**Kick-off: six-axis collaborative arm for carton packing**

A contract packer wants to put arms beside its people on packing lines. It runs and repairs its own machines. We are to build a six-axis collaborative robot arm, complete with its mounting plate and a vacuum gripper, at 3,000 a year.

**Work.** The payload is 5 kg at the tool face, gripper included, with its centre up to 120 mm beyond the face. Cartons weigh up to 3 kg. Reach is 886.5 mm from the shoulder axis to the last wrist axis. Every joint must manage 200°/s and, on the bare arm, swing at least 140° each way. The tool must return to within ±0.05 mm.

**Interfaces.** The tool face follows ISO 9409-1-50-4-M6. The cell table takes M8 screws from below on a 25 mm grid. The cabinet supplies 48 V DC and a CAN bus, and average draw is 200 W. Vacuum comes from the cell on 10 mm hose, at 0.7 bar below atmosphere.

**Surroundings.** The hall is dusty and is wiped down, so the arm needs IP54. It works without a fence, to ISO/TS 15066. If power fails it must hold its load, and a fitter must be able to free any joint without power.

**Ownership.** Two people carry the complete unit, so it may weigh 32 kg at most. Two fitters with hand tools must exchange a failed joint on site within an hour. The packer wants few kinds of spare on the shelf.

**Money.** The build cost should stay under 6,000 euros. We are a machine builder with a turning and milling shop. Tooling for the whole arm is capped at 400,000 euros, and final assembly is by hand.

---

**What the stretched arm asks of each joint**

The worst wrist pose puts the payload 102.5 mm along one wrist axis and 94 + 120 = 214 mm along the next. That is 237 mm from the first wrist axis, so 5 kg gives 11.6 N m. The last module and tool end add about 1 N m, for 12.6 N m.

At the shoulder the same load hangs 408 + 376 + 237 = 1,021 mm out and gives 50 N m. I estimate the links beyond the shoulder at 12.4 kg, centred 0.56 m out, which adds 68 N m. The shoulder must therefore hold 118 N m. The elbow, worked the same way, needs about 51 N m.

**Two joint sizes, not six and not one**

Six tailored joints would be lightest, but they need six sets of tooling and six kinds of spare. One size everywhere gives the fewest spares. However, a large module weighs about 4.7 kg and a small one 1.5 kg. Three large ones at the wrist would add 9.6 kg at about 0.79 m, or 74 N m, and the shoulder would need 192 N m.

I take two sizes: large for base, shoulder and elbow, rated 133 N m, and small for the wrist, rated 13.5 N m. The elbow is oversized, but the small module could not carry it.

**Letting the arm fold**

An elbow with both tubes in one plane stops when they meet. I set the forearm 121.5 mm to the side instead. The Ø88 upper tube and Ø76 forearm then pass with 121.5 − 44 − 38 = 39.5 mm between them. The elbow stops at 162°, before wrist 1 reaches the shoulder.

**Gears that return to the same place**

A planetary gearbox with one arc-minute of play would move the load 0.3 mm at 1,021 mm. That rules it out. Strain wave reducers do the work: size 25 at 121:1 with 207 N m peak, and size 14 at 101:1 with 34 N m peak. Crossed roller bearings carry the outputs.

Frameless motors sit round the hollow axis. The large joint's 223°/s needs 223 / 6 × 121 = 4,500 rpm, and the small joint's 237°/s needs 4,000 rpm. A 20-bit absolute encoder reads each output, and one step is 6 µm at 1,021 mm.

**Holding without power, at 1 W**

A brake sized for output torque would be heavy, so I brake the motor shaft. A spring lifts a pin between the three arms of a steel star, which is clamped between two bronze discs. In the large joint 155 N on two faces, at friction 0.3 and a mean radius of 15 mm, gives 1.4 N m, or about 170 N m at the output. That is above the 118 N m load and below the gear's peak. The small joint slips at about 22 N m.

A solenoid holds the pin down at 1 W, which suits the average power limit. With the cap off, a finger on the plunger's tail frees the joint. The price is that the shaft may turn up to 120° before an arm meets the pin. That is 1° at the shoulder, or 18 mm at the load, and the discs then slip a little as they stop it.

**A joint that comes off with a spanner**

Screws driven from inside would mean stripping the reducer to change a module. Instead, hexagon screws stand in the neighbouring link. Their heads pass keyholes in the output flange, the module twists 9° or 12°, and a radial screw clocks it. An open spanner tightens them through the gap. Twelve M4 screws at 4 kN, friction 0.15 and 50 mm radius hold 360 N m, against 207 N m peak.

An acetal ring then covers the gap, with a rubber ring pressing it onto the next link. A foam gasket closes each cap.

**Castings where the number pays for a tool**

Each housing size is needed 9,000 times a year. A T with a side port would waste most of a solid billet and much milling time, so both are die cast in A380 and machined only at their seats and screw holes. Ribbed pockets keep the walls even.

The base and elbow bend are needed only 3,000 times, so they are gravity cast in A356. The bend turns a corner inside, where no steel core could be withdrawn, so it takes a sand core. Casting whole arm links would need two more large tools. Sawn 6061 tubes do the job, bored at both ends, bonded to plugs and cross-pinned. At 207 N m the weaker forearm tube's bored end, Ø76 over Ø70, sees 17 MPa, or about 51 MPa at the pin hole, against some 95 MPa in fatigue.

Flanges and bearing plates are turned from 6061, which suits our shop. Caps and collars are moulded in PC-ABS. Contact with people is sensed from motor current, because six torque sensors would strain the cost aim.

**Wires inside, hose outside**

Loose cables would snag on cartons. Power and CAN pairs run from board to board through a tube in each joint that turns only with the slow output, away from the fast shaft. They are tied on both sides of the joint so that the twist stays between the ties.

The wrist tube's bore is 8 mm, so the 10 mm hose cannot follow. It runs outside, on three pairs of ties, with 750 mm free across the elbow and 820 mm across the wrist.

**Plate and gripper**

The plate is 325 mm wide and 15 mm thick, with a 10 mm floor under the base. Four M8 threads take the table's screws. The gripper is an aluminium block with drilled air galleries and four Ø30 cups. Counting only the 27 mm inside each lip, 0.07 MPa holds 160 N, against 29 N for a carton.

**Bought parts, building and repair**

Reducers, bearings, motors, encoders, solenoids, sockets and suction cups are bought. Each module is built on the bench: stator, spindle, reducer, output flange, brake, wire tube, encoders, board. The arm then grows from the base upwards. Wires are connected before the caps close. To change a joint, the fitter removes caps, disconnects the wires and cuts their ties, lifting a neighbour's board where it hides one. Then he lifts the rings, takes out the radial screws, slackens the coupling screws and twists the module out. At the upper tube the collars come off first, and the screws there come right out.

**Check against the brief**

- Payload: met at rest on rated torque, 12.6 of 13.5 N m at the wrist and 118 of 133 N m at the shoulder, using estimated link masses. The torque that the packing moves add is still to be worked out. The gripper takes about 1.5 kg, which leaves 3.5 kg for a carton. With a 3 kg carton the common centre stays within 120 mm of the face only up to about 100 mm of carton height. The packer must tell us the heights; taller cartons need a shorter gripper.
- Reach: met, 408 + 376 + 102.5 = 886.5 mm.
- Speed: met by rating, 223 and 237°/s.
- Swing: met on the bare arm, with 162° the least. Plate, gripper and hose end some movements sooner.
- Return within ±0.05 mm: to be tested.
- Tool face, table, supply and vacuum connections: met, with four M6 on Ø50, four M8 on the 25 mm grid, a 48 V and CAN socket and a 10 mm hose coupling. The stop also needs two contactors and a braking resistor in the cabinet, which the packer has yet to confirm.
- Average 200 W: to be tested.
- IP54 and ISO/TS 15066: to be tested. Stretched, 223°/s is 4 m/s at the load, so the speed allowed near people must first be worked out.
- Holding on power loss: met by calculation for an arm at rest while disc friction stays above 0.21, but missed for the carton, which can fall once the cell's pump stops too. Between that pump and its valve the cell needs a non-return valve and a vacuum tank, sized from the cartons' measured leakage to last until someone has lifted the carton off, and the valve must keep the cups on vacuum without current. Before the pins catch, the load sags by up to 18 mm from the shoulder, 11 mm from the elbow and 5 mm from the first wrist joint, and it sags further while the discs slip. That slip, the disc friction and the stopping of a moving arm are to be tested.
- Freeing by hand: met, but the cap must come off, and the arm must be propped first or it drops.
- Mass: met by estimate, 28.4 kg complete.
- Joint exchange in an hour: to be tested. Spares: met, with two kinds of joint.
- Build cost and tooling: not costed; quotes are needed before release. Two shared joint sizes, die-cast housings, sawn tubes and current sensing serve them.

Two weak spots remain. With two wrist joints near their limits the hose bends to about 18 mm radius, tighter than its usual 30 mm. A kink there could starve the cups and drop a carton, so with the hose fitted the controller must bar the wrist angles that bend it below 30 mm. They are still to be measured on the first arm, moved slowly and without a carton, and cost some swing in the cell. The base and last wrist encoders read a single turn, so those joints must be zeroed again if moved far while unpowered.

I have not put the vacuum reserve or the barred wrist angles into the model that follows. Release waits for that reserve and for the measured wrist angles, since without either a carton can fall on someone.

design.py (build123d, millimetres) builds the pieces and their assembly, and ends with product, the parts list, where each made piece names the folder of its shop programs. Its other words: bodies: what moves as one, the first standing still; joins: how the copies of a body hold; joints: a tree, each at 0 in the pose drawn; stops: copies that meet at the end of a range; couples: gears, screws, belts and cables; springs: their two ends; cables: drawn only; order: each copy with the way it comes from, and how far; show: about six seconds of the product at work; stands: false if it is held, hung or bolted down; mounted: what a wall, door or bench holds; yearly: how many are made in a year; spec: the ratings, loads, sizes and flows of such a product; drives: what moves each axis; tools: tool points with their payload; harnesses: wires and cables with their ends, holds and runs, cut to length. Part 1 of 3:

FILE: design.py
"""Six-axis collaborative arm, 5 kg payload, 886.5 mm reach, on its mounting plate and with a vacuum gripper.

Three large and three small joint modules are built alike. In a module's own coordinates z runs from the
coupling seam at the output to the cap, and +x points out of the side port.
"""
from functools import partial
from math import cos, hypot, radians, sin, tan
from types import SimpleNamespace

from build123d import *


# ---------------------------------------------------------------- axes
POSE = (-16, 30, 103, -37, -90, 63)  # J1 to J6, from the arm standing straight up
LIMITS = (360, 175, 162, 175, 175, 360)
BASE_HEADING = -90
SHOULDER_HEIGHT = 122
UPPER_ARM = 408
FOREARM = 376
FOREARM_OFFSET = 121.5
TOOL_OFFSET = 94

# ---------------------------------------------------------------- fits and threads
EDGE, LEAD_IN = 0.3, 0.5
PILOT, SLIP, WIDE_SLIP, BOND, PRESS = 0.02, 0.04, 0.08, 0.1, 0.03  # on the diameter; the reducer's pilots are gauged to H6 and h6
BEARING_GRIP = 0.01  # k6 journals
FLATS_PLAY = 0.2  # across the wave generator's flats, so that its pressed round seat alone centres it
PITCH = {2: 0.4, 2.5: 0.45, 3: 0.5, 4: 0.7, 5: 0.8, 6: 1, 8: 1.25, 10: 1.5}
CLEAR = {2: 2.4, 2.5: 2.9, 3: 3.4, 4: 4.5, 6: 6.6, 8: 9}
RUN_OUT = 2  # pitches of core hole under a blind thread
DRAFT, POCKET_DRAFT = 1, 2
DIE_STOCK, GRAVITY_STOCK = 0.4, 1.5

# ---------------------------------------------------------------- joint modules: (large, small)
MODULE_SIZES = dict(
    name=("Large", "Small"),
    barrel_d=(122, 78),
    port_d=(119, 76),
    port_z=(75, 56),
    port_x=(65.5, 46.5),
    arch_z=(38, 29),  # crown of the arched step in the barrel
    rim_z=(122.5, 88.5),  # middle of the slanted rim
    top_z=(158, 116),
    cap_round=(5, 2),
    neck_d=(114, 72.6),  # carries the sliding ring and the rubber ring
    spigot_d=(113, 72),
    coupling_pcd=(100, 63),
    coupling_screw=(4, 3),
    coupling_length=(14, 12),
    coupling_group=(6, 5),  # screws in each of the two groups
    coupling_step=(20, 30),
    keyhole_d=(8.6, 6.8),
    twist=(9, 12),
    port_hub_r=(17, 12),  # inner radii of the port's two ring ribs
    port_ring_r=(41, 25),
    port_floor_r=(58.9, 38),
    window_w=(16, 12),
    window_z=(106, 74),
    reducer=(25, 14),  # hat-type strain wave unit
    ratio=(121, 101),
    reducer_d=(110, 70),
    reducer_pcd=(102, 64),
    reducer_screw=(4, 3),
    reducer_count=(12, 8),
    reducer_length=(35, 25),
    output_pcd=(77, 44),
    output_count=(16, 8),
    output_length=(25, 16),
    ring_d=(85, 50),
    ring_z=(4, 3),
    ring_w=(10, 6.5),
    gear_d=(62, 36),
    race_d=(88, 53),
    race_w=(21, 13.5),
    brim_t=(3.5, 2.5),
    front_t=(4, 3),
    oring=((66, 1.5), (37, 1)),
    shaft_d=(25, 20),
    shaft_bore=(17, 12),
    bearing=(6805, 6804),
    bearing_d=(37, 32),
    stator_d=(88, 54),
    rotor_d=(50, 32),  # the rear bearing passes through the stator
    stack=(26, 15),
    winding=(7, 3.5),
    sleeve_t=(4, 3),
    rib_w=(7, 6),
    deck_z=(95.5, 61.5),  # seat of the rear plate
    room_d=(115, 72),
    rear_d=(112, 69),
    rear_pcd=(100, 61),
    rear_screw_angle=(45, 22.5),
    rear_length=(14, 12),
    clip_root_d=(23.9, 19),  # DIN 471
    shim_d=(35, 28),  # DIN 988
    brake_force=(155, 30),  # N on two dry bronze discs (friction 0.3): the joint slips at 170 and 22 N m, between rated and peak
    pin_r=(32, 25),  # brake pin
    guide_d=(10, 6),  # the large joints' pin runs in a hardened bush
    dowel_angles=((90, 270), (90, 230)),  # of the encoder plate
    post_r=(49, 30),
    cap_post=(18, 10),
    board_d=(106, 68),
    tube_d=(15, 10),
    tube_bearing=(6702, 6700),
    tube_bearing_d=(21, 15),
    hub_d=(32, 26),
    motor_watts=(700, 100),
    motor_amps=(12, 2),  # without end; 19 and 3.5 at peak torque
    motor_wire=("AWG16", "AWG22"),
    rated=(133, 13.5),  # N m
    peak=(207, 34),
    speed=(223, 237),  # degrees a second
)
BAND, NECK_Z, SLIDING_W, RING_PLAY, RUBBER_STRETCH = 10, 4.5, 5.5, 0.3, 1
RUBBER_LIP = 0.5
WASHER_T = 0.5  # ISO 7092, twice the screw across
BLEND, RIM_SLANT, FLARE, FLARE_H, REBATE, REBATE_H = 4, 15, 0.9, 5, 2, 2.5
RECESS, FLANGE_BACK, FLANGE_WEB, RING_PILOT = 5, 1, 2, 2
PORT_RIB, PORT_RIBS, PORT_WALL, POCKET_R = 2, 12, 3.8, 1.5
POCKET_DEPTH = 35  # at most, so that the slide's fingers end blunt
LOCATING_SCREW, LOCATING_HOLE, LOCATING_LENGTH, LOCATING_THREAD, SPOT_D, SPOT_DEPTH, SPOT_REACH = 2.5, 2.6, 6, 5.5, 5.2, 0.3, 6
WEB_T, STATOR_LEDGE = 5, 1.5
REAR_T = 6.5
BEARING_W, REAR_SPIGOT, PRELOAD_GAP, SEAL_W, SEAL_SECTION, SEAL_LAND = 7, 3, 1, 4, 4, 2
CLIP_T, CLIP_GROOVE, CLIP_GAP, SHIM_T, WAVE_T, WAVE_FREE, DISC_T, DISC_FLAT = 1.2, 1.3, 0.9, 0.5, 2.5, 5, 1.5, 0.8  # DIN 471 grooves
STAR_T, STAR_ARMS, STAR_ROUND, STAR_CLEAR, ARM_ROOT_W, ARM_W = 2, 3, 1.5, 0.8, 9, 4.5
PIN_ANGLE, PIN_D, PIN_HEAD_D, PIN_HEAD_H, PIN_LENGTH, PIN_STROKE, SPRING_H = 265, 6, 11, 2.5, 13, 3, 3.5
PIN_SHANK_D, SPRING_D, SPRING_WIRE, SPRING_FREE = 5.85, 7.2, 0.4, 12  # 1.1 N up and 1.8 N down
PIN_BUSH_H, PIN_RELIEF_D, PIN_RELIEF_H = 10, 8, 4.5
SOLENOID_D, SOLENOID_H, SOLENOID_EARS, PLUNGER_D = 14, 12, 19, 3
RELEASE_D, RELEASE_HOLE = 2, 3.5  # the plunger's tail stands through the board, and a finger on it frees the joint
READER_ANGLE, READER_W, READER_T, READER_H, READER_SCREWS, READ_GAP = 205, 20, 7, 10, 15, 0.5
PEG_D, PEG_SPAN, PLATE_DOWEL_D, PLATE_DOWEL_LENGTH = 2, 7, 3, 20
MAGNET_W, MAGNET_H, MAGNET_LIFT, MAGNET_GAP, MAGNET_HUB = 2.2, 5.5, 0.5, 1, 3.5
SET_SCREW, SET_LENGTH, SET_Z, SET_ANGLE = 2, 3, 3.7, 150
LOW_POST, MID_POST, POST_AF, POST_STUD, POST_ANGLE, PLATE_T, BOARD_T = 12, 15, 5.5, 6, 60, 2, 1.6
BUS_ANGLE, MOTOR_ANGLE, SIGNAL_ANGLE, FEED_ANGLE, NOTCH_W, NOTCH_DEPTH = 0, 120, 240, 30, 10, 7
TUBE_WALL, TUBE_BEARING_W, HUB_T, HUB_SCREWS, BUSH_LIP, BUSH_LENGTH, BUSH_WALL, BUSH_GRIP = 1, 4, 3, 6, 1.2, 3, 0.7, 0.6
HUB_LEDGE, TUBE_GAP, TAB_W, TAB_LEG, TAB_BEND = 1, 2, 4, 5, 2
TONGUE_T, TONGUE_H, TONGUE_ARC, TONGUE_TURN = 1.2, 5, 70, 90
CAP_WALL, CAP_PANEL, CAP_BEAD, CAP_BEAD_H, CAP_POCKET_D, CAP_POCKET_H, CAP_LIP = 2.8, 3, 1.2, 4.5, 6.5, 4, 1.5
GASKET_T, GASKET_GAP = 2, 1.3  # closed-cell foam


def polar(radius, angle):
    return radius * cos(radians(angle)), radius * sin(radians(angle))


def bolt_circle(pcd, count, start=0.0):
    return [polar(pcd / 2, start + 360 / count * k) for k in range(count)]


def module(column):
    """One size of module, with the stations that follow from its sizes."""
    m = SimpleNamespace(**{key: pair[column] for key, pair in MODULE_SIZES.items()})
    group = [90 + m.coupling_step * (k - (m.coupling_group - 1) / 2) for k in range(m.coupling_group)]
    m.coupling_angles = group + [a + 180 for a in group]
    m.coupling_holes = [polar(m.coupling_pcd / 2, a) for a in m.coupling_angles]
    m.coupling_thread = m.coupling_length - RECESS - FLANGE_BACK + 1.2
    m.reducer_holes = bolt_circle(m.reducer_pcd, m.reducer_count, 180 / m.reducer_count)
    m.housing_thread = m.reducer_screw + 4.5
    m.output_holes = bolt_circle(m.output_pcd, m.output_count, 180 / m.output_count)
    m.output_sink = m.reducer_screw + 0.2
    m.rear_holes = [polar(m.rear_pcd / 2, a + s * m.rear_screw_angle) for a in (0, 180) for s in (1, -1)]
    m.post_holes = bolt_circle(2 * m.post_r, 3, POST_ANGLE)
    m.hub_holes = bolt_circle(m.hub_d - 6.5, HUB_SCREWS, 30)
    m.pin_at = polar(m.pin_r, PIN_ANGLE)
    m.dowel_holes = [polar(m.post_r, a) for a in m.dowel_angles]
    m.pin_relief = m.pin_r + PIN_RELIEF_D / 2 > m.stator_d / 2 - STATOR_LEDGE
    m.magnet_seat_d, m.magnet_d, m.disc_flats = m.shaft_d - 2, m.shaft_d + 6, m.shaft_d - 2 * DISC_FLAT
    m.reader_r = m.magnet_d / 2 + READ_GAP + READER_T / 2
    m.solenoid_holes = [tuple(Vector(m.pin_r, s * SOLENOID_EARS / 2).rotate(Axis.Z, PIN_ANGLE))[:2] for s in (1, -1)]
    m.reader_holes = [tuple(Vector(m.reader_r, s * READER_SCREWS / 2).rotate(Axis.Z, READER_ANGLE))[:2] for s in (1, -1)]
    m.reader_pegs = [tuple(Vector(m.reader_r, s * PEG_SPAN / 2).rotate(Axis.Z, READER_ANGLE))[:2] for s in (1, -1)]
    m.oring_z = m.ring_z - 0.8 * m.oring[1]
    m.race_z = m.ring_z + m.ring_w
    m.brim_z = m.race_z + 1 + m.race_w
    m.front_z = m.brim_z + m.brim_t
    m.seat_z = m.front_z + m.front_t
    m.front_bearing_z = m.seat_z - 2.5
    m.seal_z = m.front_bearing_z - SEAL_LAND - SEAL_W
    m.stack_z = m.front_bearing_z + BEARING_W + 1 + m.winding
    m.ledge_z = m.stack_z + m.stack
    m.ledge_d = m.stator_d - 2 * STATOR_LEDGE
    m.rear_bearing_z = m.deck_z - REAR_SPIGOT
    m.rear_top = m.deck_z + REAR_T
    m.clip_z = m.rear_top + CLIP_GAP
    m.disc_z = m.clip_z + CLIP_T + SHIM_T + WAVE_T
    m.flats_z = m.disc_z - 1
    m.star_z = m.disc_z + DISC_T
    m.top_clip_z = m.star_z + STAR_T + DISC_T
    m.plate_z = m.rear_top + LOW_POST
    m.plate_top = m.plate_z + PLATE_T
    m.magnet_z = m.plate_top + MAGNET_LIFT
    m.shaft_top = m.magnet_z + MAGNET_H
    m.board_z = m.plate_top + MID_POST
    m.post_top = m.board_z + BOARD_T + m.cap_post
    m.tube_top, m.tube_bore = m.board_z - TUBE_GAP, m.tube_d - 2 * TUBE_WALL
    m.tab_r = m.board_d / 2 - NOTCH_DEPTH + PLATE_T
    m.tab_root = m.tab_r - PLATE_T - TAB_BEND
    m.nose_d, m.nose_flats, m.collar_d = m.shaft_d - 2, m.shaft_d - 4, m.shaft_d + 3
    m.rebate_d = m.barrel_d - 2 * REBATE
    m.port = Plane((m.port_x, 0, m.port_z), x_dir=(0, 0, 1), z_dir=(1, 0, 0))
    m.rim = Plane.XY.offset(m.rim_z).rotated((0, -RIM_SLANT, 0))
    return m


LARGE, SMALL = module(0), module(1)
MODULES = (LARGE, LARGE, LARGE, SMALL, SMALL, SMALL)

# ---------------------------------------------------------------- mounting plate and base
PLATE_W, PLATE_FRONT, PLATE_ARC_Y, MOUNT_T = 325, 88, 45, 10
PLATE_H, PLATE_RIM = 15, 13  # a rim runs round the flanks and the back
TABLE_HOLES = [(75, 25), (-25, 75), (-75, -25), (25, -75)]  # M8 from below, on the table's 25 mm grid
BASE_D, BASE_FLANGE_T, BASE_PCD, BASE_BORE, BASE_FLOOR, BASE_FILLET = 170, 16, 148, 88, 5, 3
BASE_H = SHOULDER_HEIGHT - LARGE.port_z
BASE_HOLES = bolt_circle(BASE_PCD, 4, 45)
BASE_DOWELS = bolt_circle(BASE_PCD, 2, 90)
DOWEL_D, DOWEL_LENGTH = 6, 16
DOWEL_FLOAT, BASE_SLOT_DEPTH = 2, 10  # a dowel that only clocks stands in a slot so much longer than wide
BASE_WASHER, BASE_SPOT_D = (16, 8.4, 1.6), 17
SOCKET_CAP_D, SOCKET_CAP_H, SOCKET_CAP_R, SOCKET_CAP_ANGLE, CHAIN_D = 27, 10, 77.5, 247, 1.6
BLOCK_W, BLOCK_H, BLOCK_X = 40, 35, 85
SOCKET_Z, SOCKET_D, SOCKET_SQUARE, SOCKET_T, SOCKET_THREAD = 18, 20, 30, 2.5, 7
SOCKET_HOLES = [(x, y) for x in (-11.5, 11.5) for y in (-11.5, 11.5)]
SOCKET_FACE = Plane((-BLOCK_X, 0, SOCKET_Z), x_dir=(0, -1, 0), z_dir=(-1, 0, 0))

# ---------------------------------------------------------------- upper arm and forearm
UPPER_TUBE_D, UPPER_WALL, UPPER_FLANGE_T, UPPER_LAP, UPPER_BORE = 88, 4, 3, 30, 70
SEAT_STOCK, TUBE_PIN_D, TUBE_PIN_LENGTH, TUBE_PIN_Z, FORE_PIN_ANGLE = 1, 5, 8, 12, 90  # each tube end is bored, bonded and pinned
UPPER_TUBE_LENGTH = UPPER_ARM - 2 * (LARGE.port_x + UPPER_FLANGE_T)
COLLAR_H, COLLAR_SKIRT, COLLAR_WALL, COLLAR_CROWN = 28, 11, 2, (56, 21)
COLLAR_SCREW_R, COLLAR_SCREW_Z, COLLAR_BOSS_D, COLLAR_SPLIT, COLLAR_SEAT = 50.5, 18, 8, 0.2, 2.4
COLLAR_GRIP, COLLAR_GROOVE_D, COLLAR_GROOVE_Z, COLLAR_GROOVE_W, COLLAR_RIB = 0.06, 111, 0.4, 1.6, 30
FORE_TUBE_D, FORE_WALL, FORE_LAP, FORE_LIP, FORE_BORE = 76, 3, 35, 4.7, 44
FORE_NECK_D, FORE_GAP = 54, 2.9  # spanner gap of the wrist's coupling
FORE_PLUG_D = FORE_TUBE_D - 2 * FORE_WALL - 2 * BOND
FORE_Z = LARGE.port_z - FOREARM_OFFSET
BEND_X, BEND_WALL, BEND_RING_H, BEND_MOUTH_D = 65, 4.5, 19, 88
BEND_BORE = FORE_TUBE_D - 2 * (FORE_WALL + BEND_WALL)
BEND_ROWS = [  # round sections, each from the throat (x, z) across to the back (x, z)
    (LARGE.port_d / 2, 0, -LARGE.port_d / 2, 0),
    (60, -3.3, -52, -34),
    (61, -6, -25, -63),
    (63, -7.9, 17, -80),
    (BEND_X, FORE_Z + FORE_TUBE_D / 2, BEND_X, FORE_Z - FORE_TUBE_D / 2),
]
BEND_MOUTH = Plane.XY.rotated((0, 0, 180))
BEND_END = Plane((BEND_X, 0, FORE_Z), x_dir=(0, 0, 1), z_dir=(1, 0, 0))
FORE_TUBE_LENGTH = FOREARM - SMALL.port_x - FORE_LIP - BEND_X

# ---------------------------------------------------------------- tool end, face to ISO 9409-1-50-4-M6
TOOL_FACE_Z = SMALL.port_z - TOOL_OFFSET
TOOL_RING_H, TOOL_RING_BORE, TOOL_PILOT, TOOL_ROOM_D, TOOL_LEDGE_Z, TOOL_WELL_D, TOOL_WELL_Z = 10, 46, 1.5, 54, -24, 38, -27
TOOL_RIM_D, TOOL_RIM_H, TOOL_RECESS_D, TOOL_PCD, TOOL_THREAD, TOOL_DOWEL_DEPTH = 63, 6, 31.5, 50, 9, 7
TOOL_HOLES = bolt_circle(TOOL_PCD, 4, 45)
TOOL_DOWEL = [(TOOL_PCD / 2, 0)]
TOOL_RING_HOLES = bolt_circle(SMALL.coupling_pcd, 12, 15)
TOOL_RING_THREAD, SUNK_HEAD_D, SUNK_SEAT_D = 6, 4.7, 5.1
TOOL_BOARD_D, TOOL_BOARD_THREAD = 52, 4.5
TOOL_BOARD_HOLES = [polar(22.5, a) for a in (90, 180, 270)]
TOOL_SOCKET = Plane((SMALL.port_d / 2 - 0.6, 0, -17), x_dir=(0, 1, 0), z_dir=(1, 0, 0))  # M8 x 1 panel socket
TOOL_SOCKET_SPOT = 11

# ---------------------------------------------------------------- vacuum gripper and hose
ADAPTER_H, ADAPTER_FLANGE_T, ADAPTER_NECK_D = 20, 4.5, 38
ADAPTER_PILOT, NECK_PILOT_D, NECK_PCD, NECK_SCREW, NECK_THREAD = 4, 20, 29, 4, 10
TOOL_DOWEL_LENGTH, NECK_DOWEL_D, NECK_DOWEL_LENGTH, NECK_DOWEL_DEPTH = 10, 4, 10, 6
GRIPPER_TURN, GRIPPER_SIZE, GRIPPER_CORNER, GRIPPER_ROUND = 135, (106, 76, 70), 5, 4
GRIPPER_WELL_D, GRIPPER_ROOF, FITTING_THREAD, FITTING_H = 38, 22, 8, 22
GALLERY_Z, GALLERY_Y = -61, 26  # so low that the hose fitting passes over wrist 1's cap
GALLERY_D, PLUG_THREAD = 5, 7
CUP_X, CUP_Y, CUP_D, CUP_H, CUP_THREAD = 36, 16, 30, 12, 6
SADDLE_SIZE, SADDLE_SLOT = (14, 6, 4), (8, 1.6)
HOSE_D, HOSE_BORE, TIE_W, TIE_T, TIE_HEAD = 10, 6.5, 4.8, 1.4, (5, 6, 8)
FITTING_D, HOSE_COUPLING_LENGTH = 16, 42
# An eye: bore, distance from the tube's axis, angle round it, twist. A tail: its head's angle, then radius and angle of its middle and of its tip
TIES = {
    "Upper arm": SimpleNamespace(tube_d=UPPER_TUBE_D, z=43, eyes=((HOSE_D, 62, -105, -25), (FITTING_D, 55, 140, -120)),
                                 tails=((74, (60, 67), (74, 62)), (93, (61, 83), (75, 75)))),
    "Elbow": SimpleNamespace(tube_d=FORE_TUBE_D, z=31, eyes=((HOSE_D, 46, 24, 15),), tails=((-152, (92, -148), (145, -139)), (-136, (75, -117), (110, -113)))),
    "Forearm": SimpleNamespace(tube_d=FORE_TUBE_D, z=116, eyes=((HOSE_D, 44.5, 0, 0),), tails=((-122, (72, -150), (120, -165)), (-102, (66, -134), (110, -157)))),
}

# ---------------------------------------------------------------- nets of the plugs and terminals, from pin 1 on
POWER_NETS, CAN_NETS, MOTOR_NETS, BRAKE_NETS = ("+48V", "GND"), ("CAN_H", "CAN_L"), ("U", "V", "W"), ("+12V", "BRAKE")
FEED_NETS = ("FEED", "GND")
ENCODER_NETS = ("+5V", "GND", "ENC_A", "ENC_B", "ENC_Z", "ABS_CLK", "ABS_DATA", "ABS_CS")
TOOL_NETS = ("TOOL_24V", "GND", "IO0", "IO1", "IO2", "IO3", "AI0", "AI1")


# ================================================================ sketches and hole features
def lean(height, angle=DRAFT):
    """What a diameter loses to draft over a height."""
    return 2 * height * tan(radians(angle))


def broken(corners):
    """Radius and z of a turned outline given as (diameter, z) or (diameter, z, chamfer)."""
    spots, points = [Vector(c[0] / 2, c[1]) for c in corners], []
    for k, corner in enumerate(corners):
        sides = (spots[k - 1], spots[(k + 1) % len(spots)])
        points += [spots[k] + (side - spots[k]).normalized() * corner[2] for side in sides] if len(corner) > 2 else [spots[k]]
    return [(p.X, p.Y) for p in points]


def half_section(corners, plane=Plane.XY):
    """The sketch to revolve about the plane's z."""
    with BuildSketch(Plane(plane.origin, x_dir=plane.x_dir, z_dir=-plane.y_dir)) as section:
        Polygon(*broken(corners), align=None)
    return section.sketch


def annulus(outside, inside, z=0.0):
    with BuildSketch(Plane.XY.offset(z)) as face:
        Circle(outside / 2)
        if inside:
            Circle(inside / 2, mode=Mode.SUBTRACT)
    return face.sketch


def circles(plane, points, d):
    with BuildSketch(plane) as faces:
        with Locations(*points):
            Circle(d / 2)
    return faces.sketch


def level(z, up=True):
    """A face at height z that looks up or down."""
    return Plane((0, 0, z), x_dir=(1, 0, 0), z_dir=(0, 0, 1 if up else -1))


def drill(plane, points, d, depth):
    """Holes into the part that is being built."""
    extrude(circles(plane, points, d), amount=-depth, mode=Mode.SUBTRACT)


def tap(plane, points, size, depth):
    """Blind threads, with their core holes."""
    drill(plane, points, size, depth)
    drill(plane, points, size - PITCH[size], depth + RUN_OUT * PITCH[size])


def dowel_slot(plane, pcd, angle, d, depth):
    """A radial slot, in which a dowel clocks a piece that is centred elsewhere."""
    with BuildSketch(plane) as slot:
        SlotCenterPoint(polar(pcd / 2, angle), polar((pcd + DOWEL_FLOAT) / 2, angle), d)
    extrude(slot.sketch, amount=-depth, mode=Mode.SUBTRACT)


def notches(z, angles, root_r, width=NOTCH_W):
    """Round-ended slots that run outward from root_r."""
    with BuildSketch(Plane.XY.offset(z)) as slots:
        for angle in angles:
            SlotCenterPoint(polar(root_r + 20, angle), polar(root_r + width / 2, angle), width)
    return slots.sketch


def locating_face(m, mouth):
    """The spot face of the radial screw that clocks a coupling."""
    return Plane(mouth.from_local_coords((m.port_d / 2 - SPOT_DEPTH, 0, -RECESS / 2)), x_dir=mouth.z_dir, z_dir=mouth.x_dir)


def coupling_mouth(m, mouth, through=False):
    """Machines the female half of a coupling: recess, screw circle and locating hole."""
    revolve(half_section([(0, 0), (m.spigot_d + 2 * EDGE, 0), (m.spigot_d, -EDGE), (m.spigot_d, -RECESS), (0, -RECESS)], mouth),
            Axis(mouth.origin, mouth.z_dir), mode=Mode.SUBTRACT)
    (drill if through else tap)(mouth.offset(-RECESS), m.coupling_holes, m.coupling_screw, m.coupling_thread)
    drill(locating_face(m, mouth).offset(SPOT_REACH), [(0, 0)], SPOT_D, SPOT_REACH)
    drill(locating_face(m, mouth), [(0, 0)], LOCATING_HOLE, RECESS)


def spigot_side(m):
    return Plane((m.spigot_d / 2, 0, -RECESS / 2), z_dir=(1, 0, 0))


def locating_thread(m):
    """The radial thread in a coupling's spigot."""
    tap(spigot_side(m), [(0, 0)], LOCATING_SCREW, LOCATING_THREAD)


def tube_side(d, z, angle=0):
    """Where a cross pin enters an arm's tube."""
    return Plane((*polar(d / 2, angle), z), x_dir=(0, 0, 1), z_dir=(*polar(1, angle), 0))


def pin_hole(side):
    drill(side, [(0, 0)], TUBE_PIN_D, TUBE_PIN_LENGTH + 2)


def flats(z, across, length):
    """The sketch that cuts two flats."""
    with BuildSketch(Plane.XY.offset(z)) as cuts:
        with GridLocations(0, across + 6, 1, 2):
            Rectangle(length, 6)
    return cuts.sketch


# ================================================================ joint module: made pieces
def housing_skin(m):
    """The solid T: barrel, blended side port, arched step, flared and slanted rim, neck."""
    r, foot = m.barrel_d / 2, BAND + 0.5
    with BuildPart() as step:
        with BuildSketch(Plane.XZ):
            with BuildLine():
                ThreePointArc((-r - 1, foot), (0, m.arch_z), (r + 1, foot - 0.3))
                Polyline((r + 1, foot - 0.3), (r + 1, 0), (-r - 1, 0), (-r - 1, foot))
            make_face()
        extrude(amount=m.barrel_d, both=True)
        Cylinder(m.port_d / 2, 2 * m.top_z, mode=Mode.SUBTRACT)
    with BuildPart() as flare:
        Cylinder(r + FLARE, 2 * m.top_z, rotation=(0, 0, 180))
        split(bisect_by=m.rim.offset(-FLARE_H), keep=Keep.TOP)
        fillet(flare.edges().filter_by(GeomType.ELLIPSE), FLARE_H / 2)
    with BuildPart() as skin:
        extrude(annulus(m.barrel_d, 0, BAND), amount=m.top_z)
        extrude(circles(m.port, [(0, 0)], m.port_d), amount=-m.port_x)
        fillet(skin.edges().filter_by(GeomType.BSPLINE), BLEND)
        add(step.part, mode=Mode.SUBTRACT)
        arch = [e for e in skin.edges().filter_by(GeomType.BSPLINE)
                if hypot((e @ 0.3).X, (e @ 0.3).Y) > r - 0.01 and e.bounding_box().max.Z < m.arch_z + 1]
        chamfer(arch, 0.45 * (m.barrel_d - m.port_d))
        add(flare.part)
        split(bisect_by=m.rim, keep=Keep.BOTTOM)
        extrude(annulus(m.neck_d, 0, NECK_Z), amount=BAND - NECK_Z)
    return skin.part


def front_core(m):
    """What the slide from the output end leaves hollow: reducer and stator bores, with their stock."""
    corners = [(0, NECK_Z - 1)]
    for d, z in ((m.reducer_d, m.seat_z - DIE_STOCK), (m.stator_d, m.ledge_z - DIE_STOCK), (m.ledge_d, m.deck_z + DIE_STOCK)):
        start = corners[-1][1]
        corners += [(d - 2 * DIE_STOCK, start), (d - 2 * DIE_STOCK - lean(z - start), z, 0.6 if d > m.ledge_d else 0.1)]
    with BuildPart() as core:
        revolve(half_section(corners[:-1] + [corners[-1][:2], (0, m.deck_z + DIE_STOCK)]), Axis.Z)
    return core.part


def rear_core(m):
    """What the slide from the cap end leaves hollow: the room, and the pockets between the ribs round the stator sleeve."""
    deck = m.deck_z + DIE_STOCK
    floor_d = m.room_d - lean(m.rim_z - deck)
    with BuildPart() as rebate:
        extrude(annulus(m.rebate_d, 0, deck), amount=m.top_z - deck)
        split(bisect_by=m.rim.offset(-REBATE_H), keep=Keep.TOP)
    with BuildPart() as core:
        with BuildSketch(Plane.XY.offset(deck)):
            Circle(floor_d / 2 - 0.1)
            Circle(m.stator_d / 2 + m.sleeve_t, mode=Mode.SUBTRACT)
            with PolarLocations(m.reducer_pcd / 2, m.reducer_count, 180 / m.reducer_count):
                Rectangle(20, m.rib_w, mode=Mode.SUBTRACT)
            fillet(vertices(), 2)
        extrude(amount=m.seat_z + WEB_T - deck, taper=DRAFT)
        revolve(half_section([(0, deck), (floor_d, deck), (floor_d + lean(m.top_z - deck), m.top_z), (0, m.top_z)]), Axis.Z)
        add(rebate.part)
    return core.part


def port_core(m):
    """What the slide from the side port leaves hollow: recess, two rings of pockets between ribs, and the wire window."""
    floor = m.port.offset(DIE_STOCK - RECESS)
    with BuildSketch(floor) as pockets:
        Circle(m.port_ring_r)
        Circle(m.port_hub_r + PORT_RIB, mode=Mode.SUBTRACT)
        with PolarLocations(m.port_ring_r / 2, PORT_RIBS):
            Rectangle(m.port_d, PORT_RIB, mode=Mode.SUBTRACT)
        with BuildSketch() as outer:
            Circle(m.port_d / 2 - PORT_WALL)
            Circle(m.port_ring_r + PORT_RIB, mode=Mode.SUBTRACT)
            with PolarLocations(m.coupling_pcd / 2, round(360 / m.coupling_step)):
                Rectangle(20, PORT_RIB, mode=Mode.SUBTRACT)
            with Locations(*[Rot(0, 0, a) * Pos(m.coupling_pcd / 2, 0) for a in m.coupling_angles]):
                Rectangle(20, m.rib_w, mode=Mode.SUBTRACT)
        fillet(vertices(), POCKET_R)
        Circle(m.port_hub_r)
    with BuildPart() as core:
        for pocket in pockets.sketch.faces():
            side = max(abs(pocket.bounding_box().min.Y), abs(pocket.bounding_box().max.Y))
            depth = min(floor.origin.X - (m.port_floor_r ** 2 - side ** 2) ** 0.5 + 0.5, POCKET_DEPTH)
            extrude(pocket, amount=depth, dir=(-1, 0, 0), taper=POCKET_DRAFT - 0.5, clean=False)
        Cylinder(m.port_floor_r, 4 * m.top_z, rotation=(0, 0, 180), mode=Mode.SUBTRACT)
        mouth_d = m.spigot_d - 2 * DIE_STOCK
        revolve(half_section([(0, 0), (mouth_d - lean(RECESS + 1, POCKET_DRAFT), 0), (mouth_d, RECESS + 1), (0, RECESS + 1)], floor),
                Axis(floor.origin, floor.z_dir))
        with BuildSketch(floor):
            SlotCenterPoint(((m.window_z - m.port_z) / 2, 0), (0, 0), m.window_w)
        extrude(amount=m.stator_d / 2 + m.sleeve_t + 1.5 - floor.origin.X, taper=POCKET_DRAFT + 1)
    return core.part


def housing_blank(m):
    """The outside of the die casting, with stock on the port's rim."""
    with BuildPart() as blank:
        add(housing_skin(m))
        extrude(circles(m.port, [(0, 0)], m.port_d), amount=DIE_STOCK)
    return blank.part


def housing(m):
    with BuildPart() as part:
        add(housing_skin(m))
        revolve(half_section([(0, NECK_Z), (m.reducer_d + 2 * EDGE, NECK_Z), (m.reducer_d, NECK_Z + EDGE), (m.reducer_d, m.seat_z),
                              (m.stator_d, m.seat_z, LEAD_IN), (m.stator_d, m.ledge_z), (m.ledge_d, m.ledge_z), (m.ledge_d, m.deck_z, EDGE),
                              (m.rear_d + 1, m.deck_z), (m.rear_d + 1, m.deck_z + 1), (0, m.deck_z + 1)]), Axis.Z, mode=Mode.SUBTRACT)
        tap(level(m.seat_z, up=False), m.reducer_holes, m.reducer_screw, m.housing_thread)
        tap(level(m.deck_z), m.rear_holes, m.reducer_screw, m.housing_thread)
        if m.pin_relief:
            drill(level(m.deck_z), [m.pin_at], PIN_RELIEF_D, PIN_RELIEF_H)
        coupling_mouth(m, m.port)
        for core in (rear_core, port_core):
            add(core(m), mode=Mode.SUBTRACT)
    return part.part


def cap_form(m, wall):
    """The cap's outside, or with a wall its inside: a drum under a raised panel that is bevelled on two sides."""
    low = m.rim_z - m.barrel_d / 2 * tan(radians(RIM_SLANT)) - CAP_LIP - 1
    shoulder, top = m.top_z - CAP_PANEL - wall, m.top_z - wall
    foot_d = m.barrel_d - 0.8 - 2 * wall
    head_d = foot_d - lean(shoulder - low)
    panel_d = head_d - 2 * m.cap_round - 1
    with BuildPart() as form:
        revolve(half_section([(0, low), (foot_d, low), (head_d, shoulder), (panel_d, shoulder), (panel_d - 2, top), (0, top)]), Axis.Z)
        rounds = form.edges().filter_by(GeomType.CIRCLE).sort_by(SortBy.RADIUS)
        fillet(rounds[2], max(m.cap_round - wall, 1))
        fillet(form.edges().sort_by(Axis.Z)[-1], 1 if wall else 2)
        with BuildSketch(Plane.YZ):
            Polygon((m.barrel_d / 4, top), (m.barrel_d / 2, top - CAP_PANEL), (m.barrel_d / 2, top + 1), (m.barrel_d / 4, top + 1), align=None)
            mirror(about=Plane.YZ)
        extrude(amount=m.barrel_d, both=True, mode=Mode.SUBTRACT)
        width, floor = (CAP_POCKET_D + 4, m.post_top) if wall else (CAP_POCKET_D, m.top_z - CAP_POCKET_H)
        extrude(notches(floor, range(POST_ANGLE, 360, 120), m.post_r - width / 2, width), amount=8, taper=-3, mode=Mode.SUBTRACT)
    return form.part


def cap_outside(m):
    seat = m.rim.offset(GASKET_GAP)
    with BuildPart() as bead:
        with Locations((0, 0, m.rim_z)):
            Cone(m.barrel_d / 2 + CAP_BEAD + 0.3, m.barrel_d / 2 + CAP_BEAD - 0.3, 60)
        split(bisect_by=seat.offset(CAP_BEAD_H), keep=Keep.BOTTOM)
        fillet(bead.edges().filter_by(GeomType.ELLIPSE), 1.4)
    with BuildPart() as outside:
        add(cap_form(m, 0))
        add(bead.part)
        split(bisect_by=seat, keep=Keep.TOP)
    return outside.part


def cap(m):
    with BuildPart() as lip:
        extrude(annulus(m.rebate_d - 0.4, 0, m.deck_z), amount=m.post_top - m.deck_z - 1)
        split(bisect_by=m.rim.offset(-CAP_LIP), keep=Keep.TOP)
    with BuildPart() as part:
        add(cap_outside(m))
        add(lip.part)
        add(cap_form(m, CAP_WALL), mode=Mode.SUBTRACT)
        drill(level(m.top_z), m.post_holes, CLEAR[3], m.top_z - m.post_top)
    return part.part


def gasket_outlines(m):
    """Half axes of the gasket's outer and inner ellipse."""
    return [(d / 2 / cos(radians(RIM_SLANT)), d / 2) for d in (m.barrel_d + 2.4, m.rebate_d + 0.2)]


def cap_gasket(m):
    outer, inner = gasket_outlines(m)
    with BuildPart() as part:
        with BuildSketch():
            Ellipse(*outer)
            Ellipse(*inner, mode=Mode.SUBTRACT)
        extrude(amount=GASKET_T)
    return part.part


def flange_outline(m):
    bore, cord = m.oring
    hub, back, seat = m.ring_d + 4.5, m.ring_z + RING_PILOT, m.oring_z
    return [(m.hub_d, -RECESS, EDGE), (m.spigot_d - WIDE_SLIP, -RECESS, LEAD_IN), (m.spigot_d - WIDE_SLIP, FLANGE_BACK, EDGE), (hub, FLANGE_BACK),
            (hub, back, EDGE), (m.ring_d, back, EDGE), (m.ring_d, m.ring_z), (bore + 2 * cord, m.ring_z), (bore + 2 * cord, seat),
            (m.tube_d + 4, seat, EDGE), (m.tube_d + 4, HUB_T - RECESS, LEAD_IN), (m.hub_d, HUB_T - RECESS)]


def keyholes(m):
    with BuildSketch(Plane.XY.offset(-RECESS)) as holes:
        for angle in m.coupling_angles:
            with BuildLine(mode=Mode.PRIVATE) as path:
                CenterArc((0, 0), m.coupling_pcd / 2, angle, m.twist)
            SlotArc(path.edge(), CLEAR[m.coupling_screw])
            with Locations(polar(m.coupling_pcd / 2, angle + m.twist)):
                Circle(m.keyhole_d / 2)
    return holes.sketch


def output_flange(m):
    with BuildPart() as part:
        revolve(half_section(flange_outline(m)), Axis.Z)
        extrude(keyholes(m), amount=RECESS + FLANGE_BACK, dir=(0, 0, 1), mode=Mode.SUBTRACT)
        face = level(-RECESS, up=False)
        drill(face, m.output_holes, CLEAR[m.reducer_screw], RECESS + m.ring_z)
        drill(face, m.output_holes, 2 * m.reducer_screw, m.output_sink)
        drill(face, m.hub_holes, 2, RECESS + m.ring_z)
        locating_thread(m)
    return part.part


def hub_outline(m):
    ledge = HUB_LEDGE - RECESS
    return [(m.tube_bore, -RECESS, EDGE), (m.hub_d - SLIP, -RECESS, EDGE), (m.hub_d - SLIP, HUB_T - RECESS, LEAD_IN), (m.tube_d + 3.6, HUB_T - RECESS),
            (m.tube_d + 3.6, FLANGE_WEB, EDGE), (m.tube_d + BOND, FLANGE_WEB, EDGE), (m.tube_d + BOND, ledge), (m.tube_bore, ledge)]


def tube_hub(m):
    with BuildPart() as part:
        revolve(half_section(hub_outline(m)), Axis.Z)
        drill(level(-RECESS, up=False), m.hub_holes, CLEAR[2], HUB_T)
    return part.part


def tube_outline(d, wall, start, end, edge=EDGE):
    return [(d - 2 * wall, start, edge), (d, start, edge), (d, end, edge), (d - 2 * wall, end, edge)]


def wire_tube(m):
    with BuildPart() as part:
        revolve(half_section(tube_outline(m.tube_d + BEARING_GRIP, TUBE_WALL + BEARING_GRIP / 2, HUB_LEDGE - RECESS, m.tube_top)), Axis.Z)
    return part.part


def wire_bush(m):
    """One sits in the tube's hub and one in the drive board; the wires are tied to its tongue."""
    bore = m.tube_bore
    with BuildPart() as part:
        revolve(half_section([(bore - 2 * BUSH_WALL + 0.1, BUSH_LIP), (m.tube_d, BUSH_LIP), (m.tube_d, 0), (bore + BUSH_GRIP, 0),
                              (bore + BUSH_GRIP, -BUSH_LENGTH, EDGE), (bore - 2 * BUSH_WALL + 0.2, -BUSH_LENGTH)]), Axis.Z)
        fillet(part.edges().group_by(Axis.Z)[-1], 0.6)
        with BuildSketch(level(BUSH_LIP / 2)):
            with BuildLine(mode=Mode.PRIVATE) as path:
                CenterArc((0, 0), (m.tube_d + bore - 2 * BUSH_WALL) / 4, 270 - TONGUE_ARC / 2, TONGUE_ARC)
            SlotArc(path.edge(), TONGUE_T)
        extrude(amount=TONGUE_H - BUSH_LIP / 2, dir=(0, 0, 1), taper=DRAFT)
    return part.part


def shaft_outline(m):
    journal, tail, root = m.shaft_d + BEARING_GRIP, m.shaft_d - SLIP, m.clip_root_d
    nose, collar, start, front = m.nose_d + PRESS, m.collar_d - BOND / 2, m.ring_z + 0.5, m.front_bearing_z + BEARING_W
    steady, magnet = m.tube_bearing_d + SLIP, m.magnet_seat_d - PILOT  # the steady bearing is bonded
    grooves = [c for z in clip_grooves(m) for c in ((tail, z), (root, z), (root, z + CLIP_GROOVE), (tail, z + CLIP_GROOVE))]
    return [(m.shaft_bore, start, EDGE), (nose, start, LEAD_IN), (nose, m.race_z + 0.5), (journal, m.race_z + 0.5, LEAD_IN), (journal, front),
            (collar, front), (collar, m.stack_z - 2), (m.collar_d + 2, m.stack_z - 2, EDGE), (m.collar_d + 2, m.stack_z, EDGE), (collar, m.stack_z),
            (collar, m.rear_bearing_z, EDGE), (journal, m.rear_bearing_z), (journal, m.rear_top - 1), (tail, m.rear_top), *grooves,
            (tail, m.magnet_z, EDGE), (magnet, m.magnet_z), (magnet, m.shaft_top, EDGE), (steady, m.shaft_top, EDGE),
            (steady, m.shaft_top - TUBE_BEARING_W), (m.shaft_bore, m.shaft_top - TUBE_BEARING_W, EDGE)]


def clip_grooves(m):
    return m.clip_z, m.top_clip_z + CLIP_T - CLIP_GROOVE


def input_shaft(m):
    with BuildPart() as part:
        revolve(half_section(shaft_outline(m)), Axis.Z)
        extrude(flats(m.ring_z, m.nose_flats, m.shaft_d), amount=m.ring_w + 0.5, mode=Mode.SUBTRACT)  # these drive the wave generator
        extrude(flats(m.flats_z, m.disc_flats, m.shaft_d), amount=m.shaft_top - m.flats_z, mode=Mode.SUBTRACT)  # and these the friction discs
    return part.part


def front_plate_outline(m):
    seal, hub, rear = m.shaft_d + 2 * SEAL_SECTION, m.bearing_d + 6, m.front_bearing_z + BEARING_W
    return [(seal, m.seal_z, LEAD_IN), (seal + 5, m.seal_z, EDGE), (seal + 5, m.front_z), (m.reducer_d - PILOT, m.front_z, EDGE),
            (m.reducer_d - PILOT, m.seat_z, LEAD_IN), (hub, m.seat_z), (hub, rear, EDGE), (m.bearing_d, rear, LEAD_IN),
            (m.bearing_d, m.front_bearing_z), (seal - 2, m.front_bearing_z), (seal - 2, m.seal_z + SEAL_W), (seal, m.seal_z + SEAL_W)]


def front_plate(m):
    with BuildPart() as part:
        revolve(half_section(front_plate_outline(m)), Axis.Z)
        drill(level(m.seat_z), m.reducer_holes, CLEAR[m.reducer_screw], m.front_t)
    return part.part


def rear_plate_outline(m):
    floor = m.rear_bearing_z + BEARING_W + PRELOAD_GAP
    seat = m.bearing_d + 0.02  # the ring is bonded once its spring has set the preload
    return [(seat, m.rear_bearing_z, LEAD_IN), (m.ledge_d - SLIP, m.rear_bearing_z, LEAD_IN), (m.ledge_d - SLIP, m.deck_z),
            (m.rear_d, m.deck_z, EDGE), (m.rear_d, m.rear_top, EDGE), (m.shaft_d + 6, m.rear_top, EDGE), (m.shaft_d + 6, floor), (seat, floor)]


def plate_notches(m):
    """Angle and root radius of the ways for the bus wires and the motor leads."""
    return (BUS_ANGLE, m.ledge_d / 2 + 1), (MOTOR_ANGLE, m.ledge_d / 2 - 7)


def rear_plate(m):
    with BuildPart() as part:
        revolve(half_section(rear_plate_outline(m)), Axis.Z)
        top, through = level(m.rear_top), REAR_T + REAR_SPIGOT
        drill(top, m.rear_holes, CLEAR[m.reducer_screw], REAR_T)
        drill(top, m.post_holes, 3, REAR_T)
        drill(top, m.dowel_holes, PLATE_DOWEL_D, REAR_T)
        drill(top, [m.pin_at], m.guide_d, through)
        if m.pin_relief:
            drill(level(m.deck_z), [m.pin_at], PIN_RELIEF_D, REAR_SPIGOT)
        for angle, root in plate_notches(m):
            extrude(notches(m.rear_bearing_z, [angle], root), amount=through, mode=Mode.SUBTRACT)
    return part.part


def encoder_plate(m):
    """Dowelled to the rear plate; it lifts off over the encoder rings, and has a bent-up tab for the bus wires' ties."""
    with BuildPart() as part:
        extrude(annulus(m.rear_d, m.magnet_d + 2 * READ_GAP), amount=PLATE_T)
        top = level(PLATE_T)
        drill(top, m.post_holes, CLEAR[3], PLATE_T)
        drill(top, m.dowel_holes, PLATE_DOWEL_D, PLATE_T)
        drill(top, m.reader_pegs, PEG_D, PLATE_T)
        drill(top, [m.pin_at], PLUNGER_D + 1, PLATE_T)
        drill(top, m.solenoid_holes + m.reader_holes, 2, PLATE_T)
        angle, root = plate_notches(m)[1]
        extrude(notches(0, [angle], root), amount=PLATE_T, mode=Mode.SUBTRACT)
        with BuildSketch():
            with Locations((m.tab_root - PLATE_T, 0)):
                Rectangle(m.rear_d, NOTCH_W, align=(Align.MIN, Align.CENTER))
        extrude(amount=PLATE_T, mode=Mode.SUBTRACT)
        with BuildSketch(Plane.XZ):
            inner, top = m.tab_r - PLATE_T, PLATE_T + TAB_BEND + TAB_LEG
            Polygon((m.tab_root - PLATE_T, 0), (m.tab_r, 0), (m.tab_r, top), (inner, top), (inner, PLATE_T), (m.tab_root - PLATE_T, PLATE_T), align=None)
            fillet(vertices().sort_by_distance((m.tab_r, 0))[0], TAB_BEND + PLATE_T)
            fillet(vertices().sort_by_distance((inner, PLATE_T))[0], TAB_BEND)
        extrude(amount=TAB_W / 2, both=True)
    return part.part


def star_corners(m):
    """A light ring, whose arms pass the solenoid's plunger and strike the brake pin's head."""
    tip, root = m.pin_r - PLUNGER_D / 2 - STAR_CLEAR, m.shim_d / 2
    arm = [(root, -ARM_ROOT_W / 2), (tip, -ARM_W / 2), (tip, ARM_W / 2), (root, ARM_ROOT_W / 2)]
    arm += [polar(root + 0.7, 90 / STAR_ARMS * k) for k in (1, 2, 3)]
    return [tuple(Vector(p).rotate(Axis.Z, 360 / STAR_ARMS * k))[:2] for k in range(STAR_ARMS) for p in arm]


def brake_star(m):
    with BuildPart() as part:
        with BuildSketch():
            Polygon(*star_corners(m), align=None)
            fillet(vertices(), STAR_ROUND)
            Circle(m.shaft_d / 2 + 0.1, mode=Mode.SUBTRACT)
        extrude(amount=STAR_T)
    return part.part


def friction_disc(m):
    """Keyed to the shaft's flats, one on each side of the star."""
    with BuildPart() as part:
        with BuildSketch():
            Circle(m.shim_d / 2)
            with BuildSketch(mode=Mode.SUBTRACT):
                Circle(m.shaft_d / 2 + 0.1)
                Rectangle(m.shim_d, m.disc_flats + 0.15, mode=Mode.INTERSECT)
        extrude(amount=DISC_T)
    return part.part


def brake_pin_outline():
    return [(0, -PIN_LENGTH), (PIN_SHANK_D, -PIN_LENGTH, EDGE), (PIN_SHANK_D, 0), (PIN_HEAD_D, 0), (PIN_HEAD_D, PIN_HEAD_H), (0, PIN_HEAD_H)]


def make_brake_pin():
    with BuildPart() as part:
        revolve(half_section(brake_pin_outline()), Axis.Z)
    return part.part


def plain_ring(outside, inside, height):
    with BuildPart() as part:
        extrude(annulus(outside, inside), amount=height)
    return part.part


def make_brake_spring():
    return plain_ring(SPRING_D, SPRING_D - 2 * SPRING_WIRE, SPRING_H)


def drive_board(m):
    with BuildPart() as part:
        extrude(annulus(m.board_d, m.tube_bore), amount=BOARD_T)
        drill(level(BOARD_T), [m.pin_at], RELEASE_HOLE, BOARD_T)
        drill(level(BOARD_T), m.post_holes, 3.2, BOARD_T)
        extrude(notches(0, (BUS_ANGLE, MOTOR_ANGLE, SIGNAL_ANGLE), m.board_d / 2 - NOTCH_DEPTH), amount=BOARD_T, mode=Mode.SUBTRACT)
    return part.part


def sliding_ring(m):
    """Runs on the next link's rim as a face seal."""
    height, bore = SLIDING_W, m.neck_d + 2 * RING_PLAY
    with BuildPart() as part:
        revolve(half_section([(bore + 0.1, 0), (m.port_d - 0.1, 0), (m.port_d, height), (bore, height)]), Axis.Z)
    return part.part


def rubber_ring(m):
    """Seals on the neck; its lip seals on the sliding ring and presses that onto the next link."""
    height, bore, d = BAND - SLIDING_W, m.neck_d - RUBBER_STRETCH, m.port_d
    with BuildPart() as part:
        revolve(half_section([(bore, 0), (d - 2.4, 0), (d - 1.9, -RUBBER_LIP), (d - 1.1, -RUBBER_LIP), (d - 0.6, 0), (d, 0), (d, height), (bore, height)]), Axis.Z)
    return part.part


def make_large_housing(): return housing(LARGE)
def make_small_housing(): return housing(SMALL)
def make_large_cap(): return cap(LARGE)
def make_small_cap(): return cap(SMALL)
def make_large_cap_gasket(): return cap_gasket(LARGE)
def make_small_cap_gasket(): return cap_gasket(SMALL)
def make_large_output_flange(): return output_flange(LARGE)
def make_small_output_flange(): return output_flange(SMALL)
def make_large_tube_hub(): return tube_hub(LARGE)
def make_small_tube_hub(): return tube_hub(SMALL)
def make_large_wire_tube(): return wire_tube(LARGE)
def make_small_wire_tube(): return wire_tube(SMALL)
def make_large_wire_bush(): return wire_bush(LARGE)
def make_small_wire_bush(): return wire_bush(SMALL)
def make_large_input_shaft(): return input_shaft(LARGE)
def make_small_input_shaft(): return input_shaft(SMALL)
def make_large_front_plate(): return front_plate(LARGE)
def make_small_front_plate(): return front_plate(SMALL)
def make_large_rear_plate(): return rear_plate(LARGE)
def make_small_rear_plate(): return rear_plate(SMALL)
def make_large_encoder_plate(): return encoder_plate(LARGE)
def make_small_encoder_plate(): return encoder_plate(SMALL)
def make_large_brake_star(): return brake_star(LARGE)
def make_small_brake_star(): return brake_star(SMALL)
def make_large_friction_disc(): return friction_disc(LARGE)
def make_small_friction_disc(): return friction_disc(SMALL)
def make_large_drive_board(): return drive_board(LARGE)
def make_small_drive_board(): return drive_board(SMALL)
def make_large_sliding_ring(): return sliding_ring(LARGE)
def make_small_sliding_ring(): return sliding_ring(SMALL)
def make_large_rubber_ring(): return rubber_ring(LARGE)
def make_small_rubber_ring(): return rubber_ring(SMALL)


# ================================================================ plate, base and arms
def plate_outline(z, width, front):
    with BuildSketch(level(z)) as outline:
        with BuildLine():
            Polyline((-width / 2, PLATE_ARC_Y), (-width / 2, -front), (width / 2, -front), (width / 2, PLATE_ARC_Y))
            CenterArc((0, PLATE_ARC_Y), width / 2, 0, 180)
        make_face()
    return outline.sketch

def make_mounting_plate():
    """The arm stands in a recess that is open to the front."""
    with BuildPart() as part:
        extrude(plate_outline(0, PLATE_W, PLATE_FRONT), amount=PLATE_H, dir=(0, 0, 1))
        extrude(plate_outline(MOUNT_T, PLATE_W - 2 * PLATE_RIM, PLATE_FRONT + PLATE_RIM), amount=PLATE_H, dir=(0, 0, 1), mode=Mode.SUBTRACT)
        underside, floor, rim = part.faces().filter_by(Axis.Z).sort_by(Axis.Z)
        chamfer([*underside.edges(), *rim.edges()], LEAD_IN)
        drill(level(MOUNT_T), BASE_HOLES + TABLE_HOLES, 8, MOUNT_T)
        drill(level(MOUNT_T).rotated((0, 0, BASE_HEADING)), BASE_DOWELS, DOWEL_D, MOUNT_T)
    return part.part


def base_casting():
    """Gravity die casting, parted at its underside."""
    top, neck = BASE_H + GRAVITY_STOCK, LARGE.port_d
    with BuildPart() as casting:
        revolve(half_section([(0, -GRAVITY_STOCK), (BASE_D, -GRAVITY_STOCK), (BASE_D - lean(BASE_FLANGE_T, POCKET_DRAFT), BASE_FLANGE_T, 1),
                              (neck + lean(top - BASE_FLANGE_T, POCKET_DRAFT), BASE_FLANGE_T), (neck, top), (BASE_BORE, top),
                              (BASE_BORE - lean(top - BASE_FLOOR, POCKET_DRAFT), BASE_FLOOR), (0, BASE_FLOOR)]), Axis.Z)
        rounds = casting.edges().filter_by(GeomType.CIRCLE).sort_by(SortBy.RADIUS)
        fillet([rounds[0], rounds[3]], BASE_FILLET)
        with BuildSketch(Plane.XY.offset(-GRAVITY_STOCK)):
            with Locations((-BLOCK_X - GRAVITY_STOCK - 1, 0)):
                RectangleRounded(BLOCK_X - BASE_BORE / 2, BLOCK_W, BASE_FILLET, align=(Align.MIN, Align.CENTER))
        extrude(amount=BLOCK_H + GRAVITY_STOCK, taper=POCKET_DRAFT)
    return casting.part


def make_base():
    with BuildPart() as part:
        add(base_casting())
        for face in (level(0, up=False), level(BASE_H), SOCKET_FACE):
            split(bisect_by=face, keep=Keep.BOTTOM)
        coupling_mouth(LARGE, level(BASE_H))
        drill(level(BASE_FLANGE_T), BASE_HOLES, CLEAR[8], BASE_FLANGE_T)
        drill(level(BASE_FLANGE_T), BASE_HOLES, BASE_SPOT_D, BASE_WASHER[2])
        drill(level(BASE_FLANGE_T), BASE_DOWELS, DOWEL_D, BASE_FLANGE_T)
        dowel_slot(level(BASE_SLOT_DEPTH), BASE_PCD, 90, DOWEL_D, BASE_SLOT_DEPTH)
        drill(SOCKET_FACE, [(0, 0)], SOCKET_D, BLOCK_X - BASE_BORE / 2 + 5)
        tap(SOCKET_FACE, SOCKET_HOLES, 3, SOCKET_THREAD)
    return part.part


def arm_tube_outline(d, wall, length, lap):
    """The wall is that of the two bored seats."""
    seat, depth = d - 2 * wall, lap + 1
    bore = seat - 2 * SEAT_STOCK
    return [(seat, 0, LEAD_IN), (d, 0, LEAD_IN), (d, length, LEAD_IN), (seat, length, LEAD_IN), (seat, length - depth),
            (bore, length - depth - SEAT_STOCK), (bore, depth + SEAT_STOCK), (seat, depth)]


def arm_tube(d, wall, length, lap, angle=0):
    with BuildPart() as part:
        revolve(half_section(arm_tube_outline(d, wall, length, lap)), Axis.Z)
        for z in (TUBE_PIN_Z, length - TUBE_PIN_Z):
            pin_hole(tube_side(d, z, angle))
    return part.part


def make_upper_tube():
    return arm_tube(UPPER_TUBE_D, UPPER_WALL, UPPER_TUBE_LENGTH, UPPER_LAP)


UPPER_PIN = tube_side(UPPER_TUBE_D, UPPER_FLANGE_T + TUBE_PIN_Z)
BEND_PIN = Plane(Location(BEND_END) * Location(tube_side(FORE_TUBE_D, TUBE_PIN_Z, FORE_PIN_ANGLE)))
FORE_PIN = tube_side(FORE_TUBE_D, FORE_LIP + TUBE_PIN_Z, FORE_PIN_ANGLE)


def upper_flange_outline():
    spigot, plug, end = LARGE.spigot_d - WIDE_SLIP, UPPER_TUBE_D - 2 * UPPER_WALL - 2 * BOND, UPPER_FLANGE_T + UPPER_LAP
    return [(UPPER_BORE, -RECESS, 1), (spigot, -RECESS, LEAD_IN), (spigot, UPPER_FLANGE_T, LEAD_IN), (plug, UPPER_FLANGE_T),
            (plug, end, 1), (UPPER_BORE, end, 1)]


def make_upper_flange():
    with BuildPart() as part:
        revolve(half_section(upper_flange_outline()), Axis.Z)
        extrude(annulus(LARGE.port_d, COLLAR_GROOVE_D, COLLAR_GROOVE_Z), amount=COLLAR_GROOVE_W, mode=Mode.SUBTRACT)
        drill(level(UPPER_FLANGE_T), LARGE.coupling_holes, CLEAR[LARGE.coupling_screw], UPPER_FLANGE_T + RECESS)
        locating_thread(LARGE)
        pin_hole(UPPER_PIN)
    return part.part


def collar_form(wall):
    """Half of the collar's outside, or with a wall of its inside."""
    foot, tube, top = LARGE.port_d / 2 - wall, UPPER_TUBE_D / 2, COLLAR_H - wall
    with BuildPart() as form:
        with BuildSketch(Plane.XZ):
            with BuildLine():
                crown = ThreePointArc((foot, COLLAR_SKIRT), Vector(COLLAR_CROWN) - Vector(0.8, 0.6) * wall, (tube + COLLAR_WALL, top - LEAD_IN))
                hem = [(foot, 0)] if wall else [(foot - COLLAR_WALL, 0), (foot, EDGE)]
                Polyline(crown @ 1, (tube - COLLAR_WALL, top + LEAD_IN), (0, top + LEAD_IN), (0, 0), *hem, crown @ 0)
            make_face()
        revolve(axis=Axis.Z, revolution_arc=180)
        split(bisect_by=Plane.XZ.offset(-COLLAR_SPLIT), keep=Keep.BOTTOM)
    return form.part


def collar_screw_wells():
    with BuildPart() as wells:
        for side, floor in ((1, COLLAR_SEAT), (-1, 7)):
            extrude(circles(Plane.XZ.offset(-COLLAR_SPLIT - floor), [(side * COLLAR_SCREW_R, COLLAR_SCREW_Z)], 5.8), amount=-40, taper=-0.5)
    return wells.part


def make_collar_half():
    """Two like halves clamp the tube: each has a sunk screw seat on one side and a screw boss on the other."""
    joint = Plane.XZ.offset(-COLLAR_SPLIT)
    seat, boss = [(COLLAR_SCREW_R, COLLAR_SCREW_Z)], [(-COLLAR_SCREW_R, COLLAR_SCREW_Z)]
    with BuildPart() as room:
        add(collar_form(COLLAR_WALL))
        with BuildSketch(joint):
            for x, z in seat + boss:
                SlotCenterPoint((x * 1.1, z + 3), (x, z), COLLAR_BOSS_D)
        extrude(amount=-40, taper=-0.6, mode=Mode.SUBTRACT)
        with BuildSketch(level(COLLAR_GROOVE_Z + RING_PLAY / 2)):  # a rib lies in the flange's groove
            Rectangle(COLLAR_RIB, LARGE.port_d)
            Circle((COLLAR_GROOVE_D + RING_PLAY) / 2, mode=Mode.SUBTRACT)
        extrude(amount=COLLAR_GROOVE_W - RING_PLAY, mode=Mode.SUBTRACT)
    with BuildPart() as part:
        add(collar_form(0))
        add(room.part, mode=Mode.SUBTRACT)
        Cylinder((UPPER_TUBE_D - COLLAR_GRIP) / 2, 4 * COLLAR_H, mode=Mode.SUBTRACT)
        drill(joint, seat, 3.2, COLLAR_SEAT + 1)
        drill(joint, boss, 2.3, 8)
        add(collar_screw_wells(), mode=Mode.SUBTRACT)
    return part.part


def bend_sections(wall):
    sections = []
    for x0, z0, x1, z1 in BEND_ROWS:
        across = Vector(x0 - x1, 0, z0 - z1)
        plane = Plane(((x0 + x1) / 2, 0, (z0 + z1) / 2), x_dir=across, z_dir=(across.Z, 0, -across.X))
        sections.append(circles(plane, [(0, 0)], across.length - 2 * wall))
    return sections


def bend_blank():
    """The outside of the casting, with stock at both ends."""
    with BuildPart() as blank:
        loft(bend_sections(0))
        extrude(annulus(LARGE.port_d, 0), amount=GRAVITY_STOCK)
        revolve(half_section([(0, 0), (FORE_TUBE_D, 0), (FORE_TUBE_D, GRAVITY_STOCK), (FORE_TUBE_D - FORE_WALL, 2 * GRAVITY_STOCK),
                              (FORE_TUBE_D - FORE_WALL, FORE_LAP + GRAVITY_STOCK), (0, FORE_LAP + GRAVITY_STOCK)], BEND_END),
                Axis(BEND_END.origin, BEND_END.z_dir))
    return blank.part


def bend_core():
    """The sand core; it leaves a thick ring for the coupling screws."""
    with BuildPart() as core:
        loft(bend_sections(BEND_WALL))
        split(bisect_by=level(-BEND_RING_H), keep=Keep.BOTTOM)
        split(bisect_by=BEND_END.offset(-BEND_WALL), keep=Keep.BOTTOM)
        revolve(half_section([(0, 5), (BEND_MOUTH_D, 5), (BEND_MOUTH_D, -BEND_RING_H + 3), (BEND_MOUTH_D - 20, -BEND_RING_H - 10), (0, -BEND_RING_H - 10)]), Axis.Z)
        extrude(circles(BEND_END.offset(-10), [(0, 0)], BEND_BORE), amount=FORE_LAP + 15)
    return core.part


def make_forearm_bend():
    with BuildPart() as part:
        loft(bend_sections(0))
        revolve(half_section([(0, 0), (FORE_PLUG_D, 0), (FORE_PLUG_D, FORE_LAP, LEAD_IN), (0, FORE_LAP)], BEND_END),
                Axis(BEND_END.origin, BEND_END.z_dir))
        add(bend_core(), mode=Mode.SUBTRACT)
        coupling_mouth(LARGE, BEND_MOUTH)
        pin_hole(BEND_PIN)
    return part.part


def make_forearm_tube():
    return arm_tube(FORE_TUBE_D, FORE_WALL, FORE_TUBE_LENGTH, FORE_LAP, FORE_PIN_ANGLE)
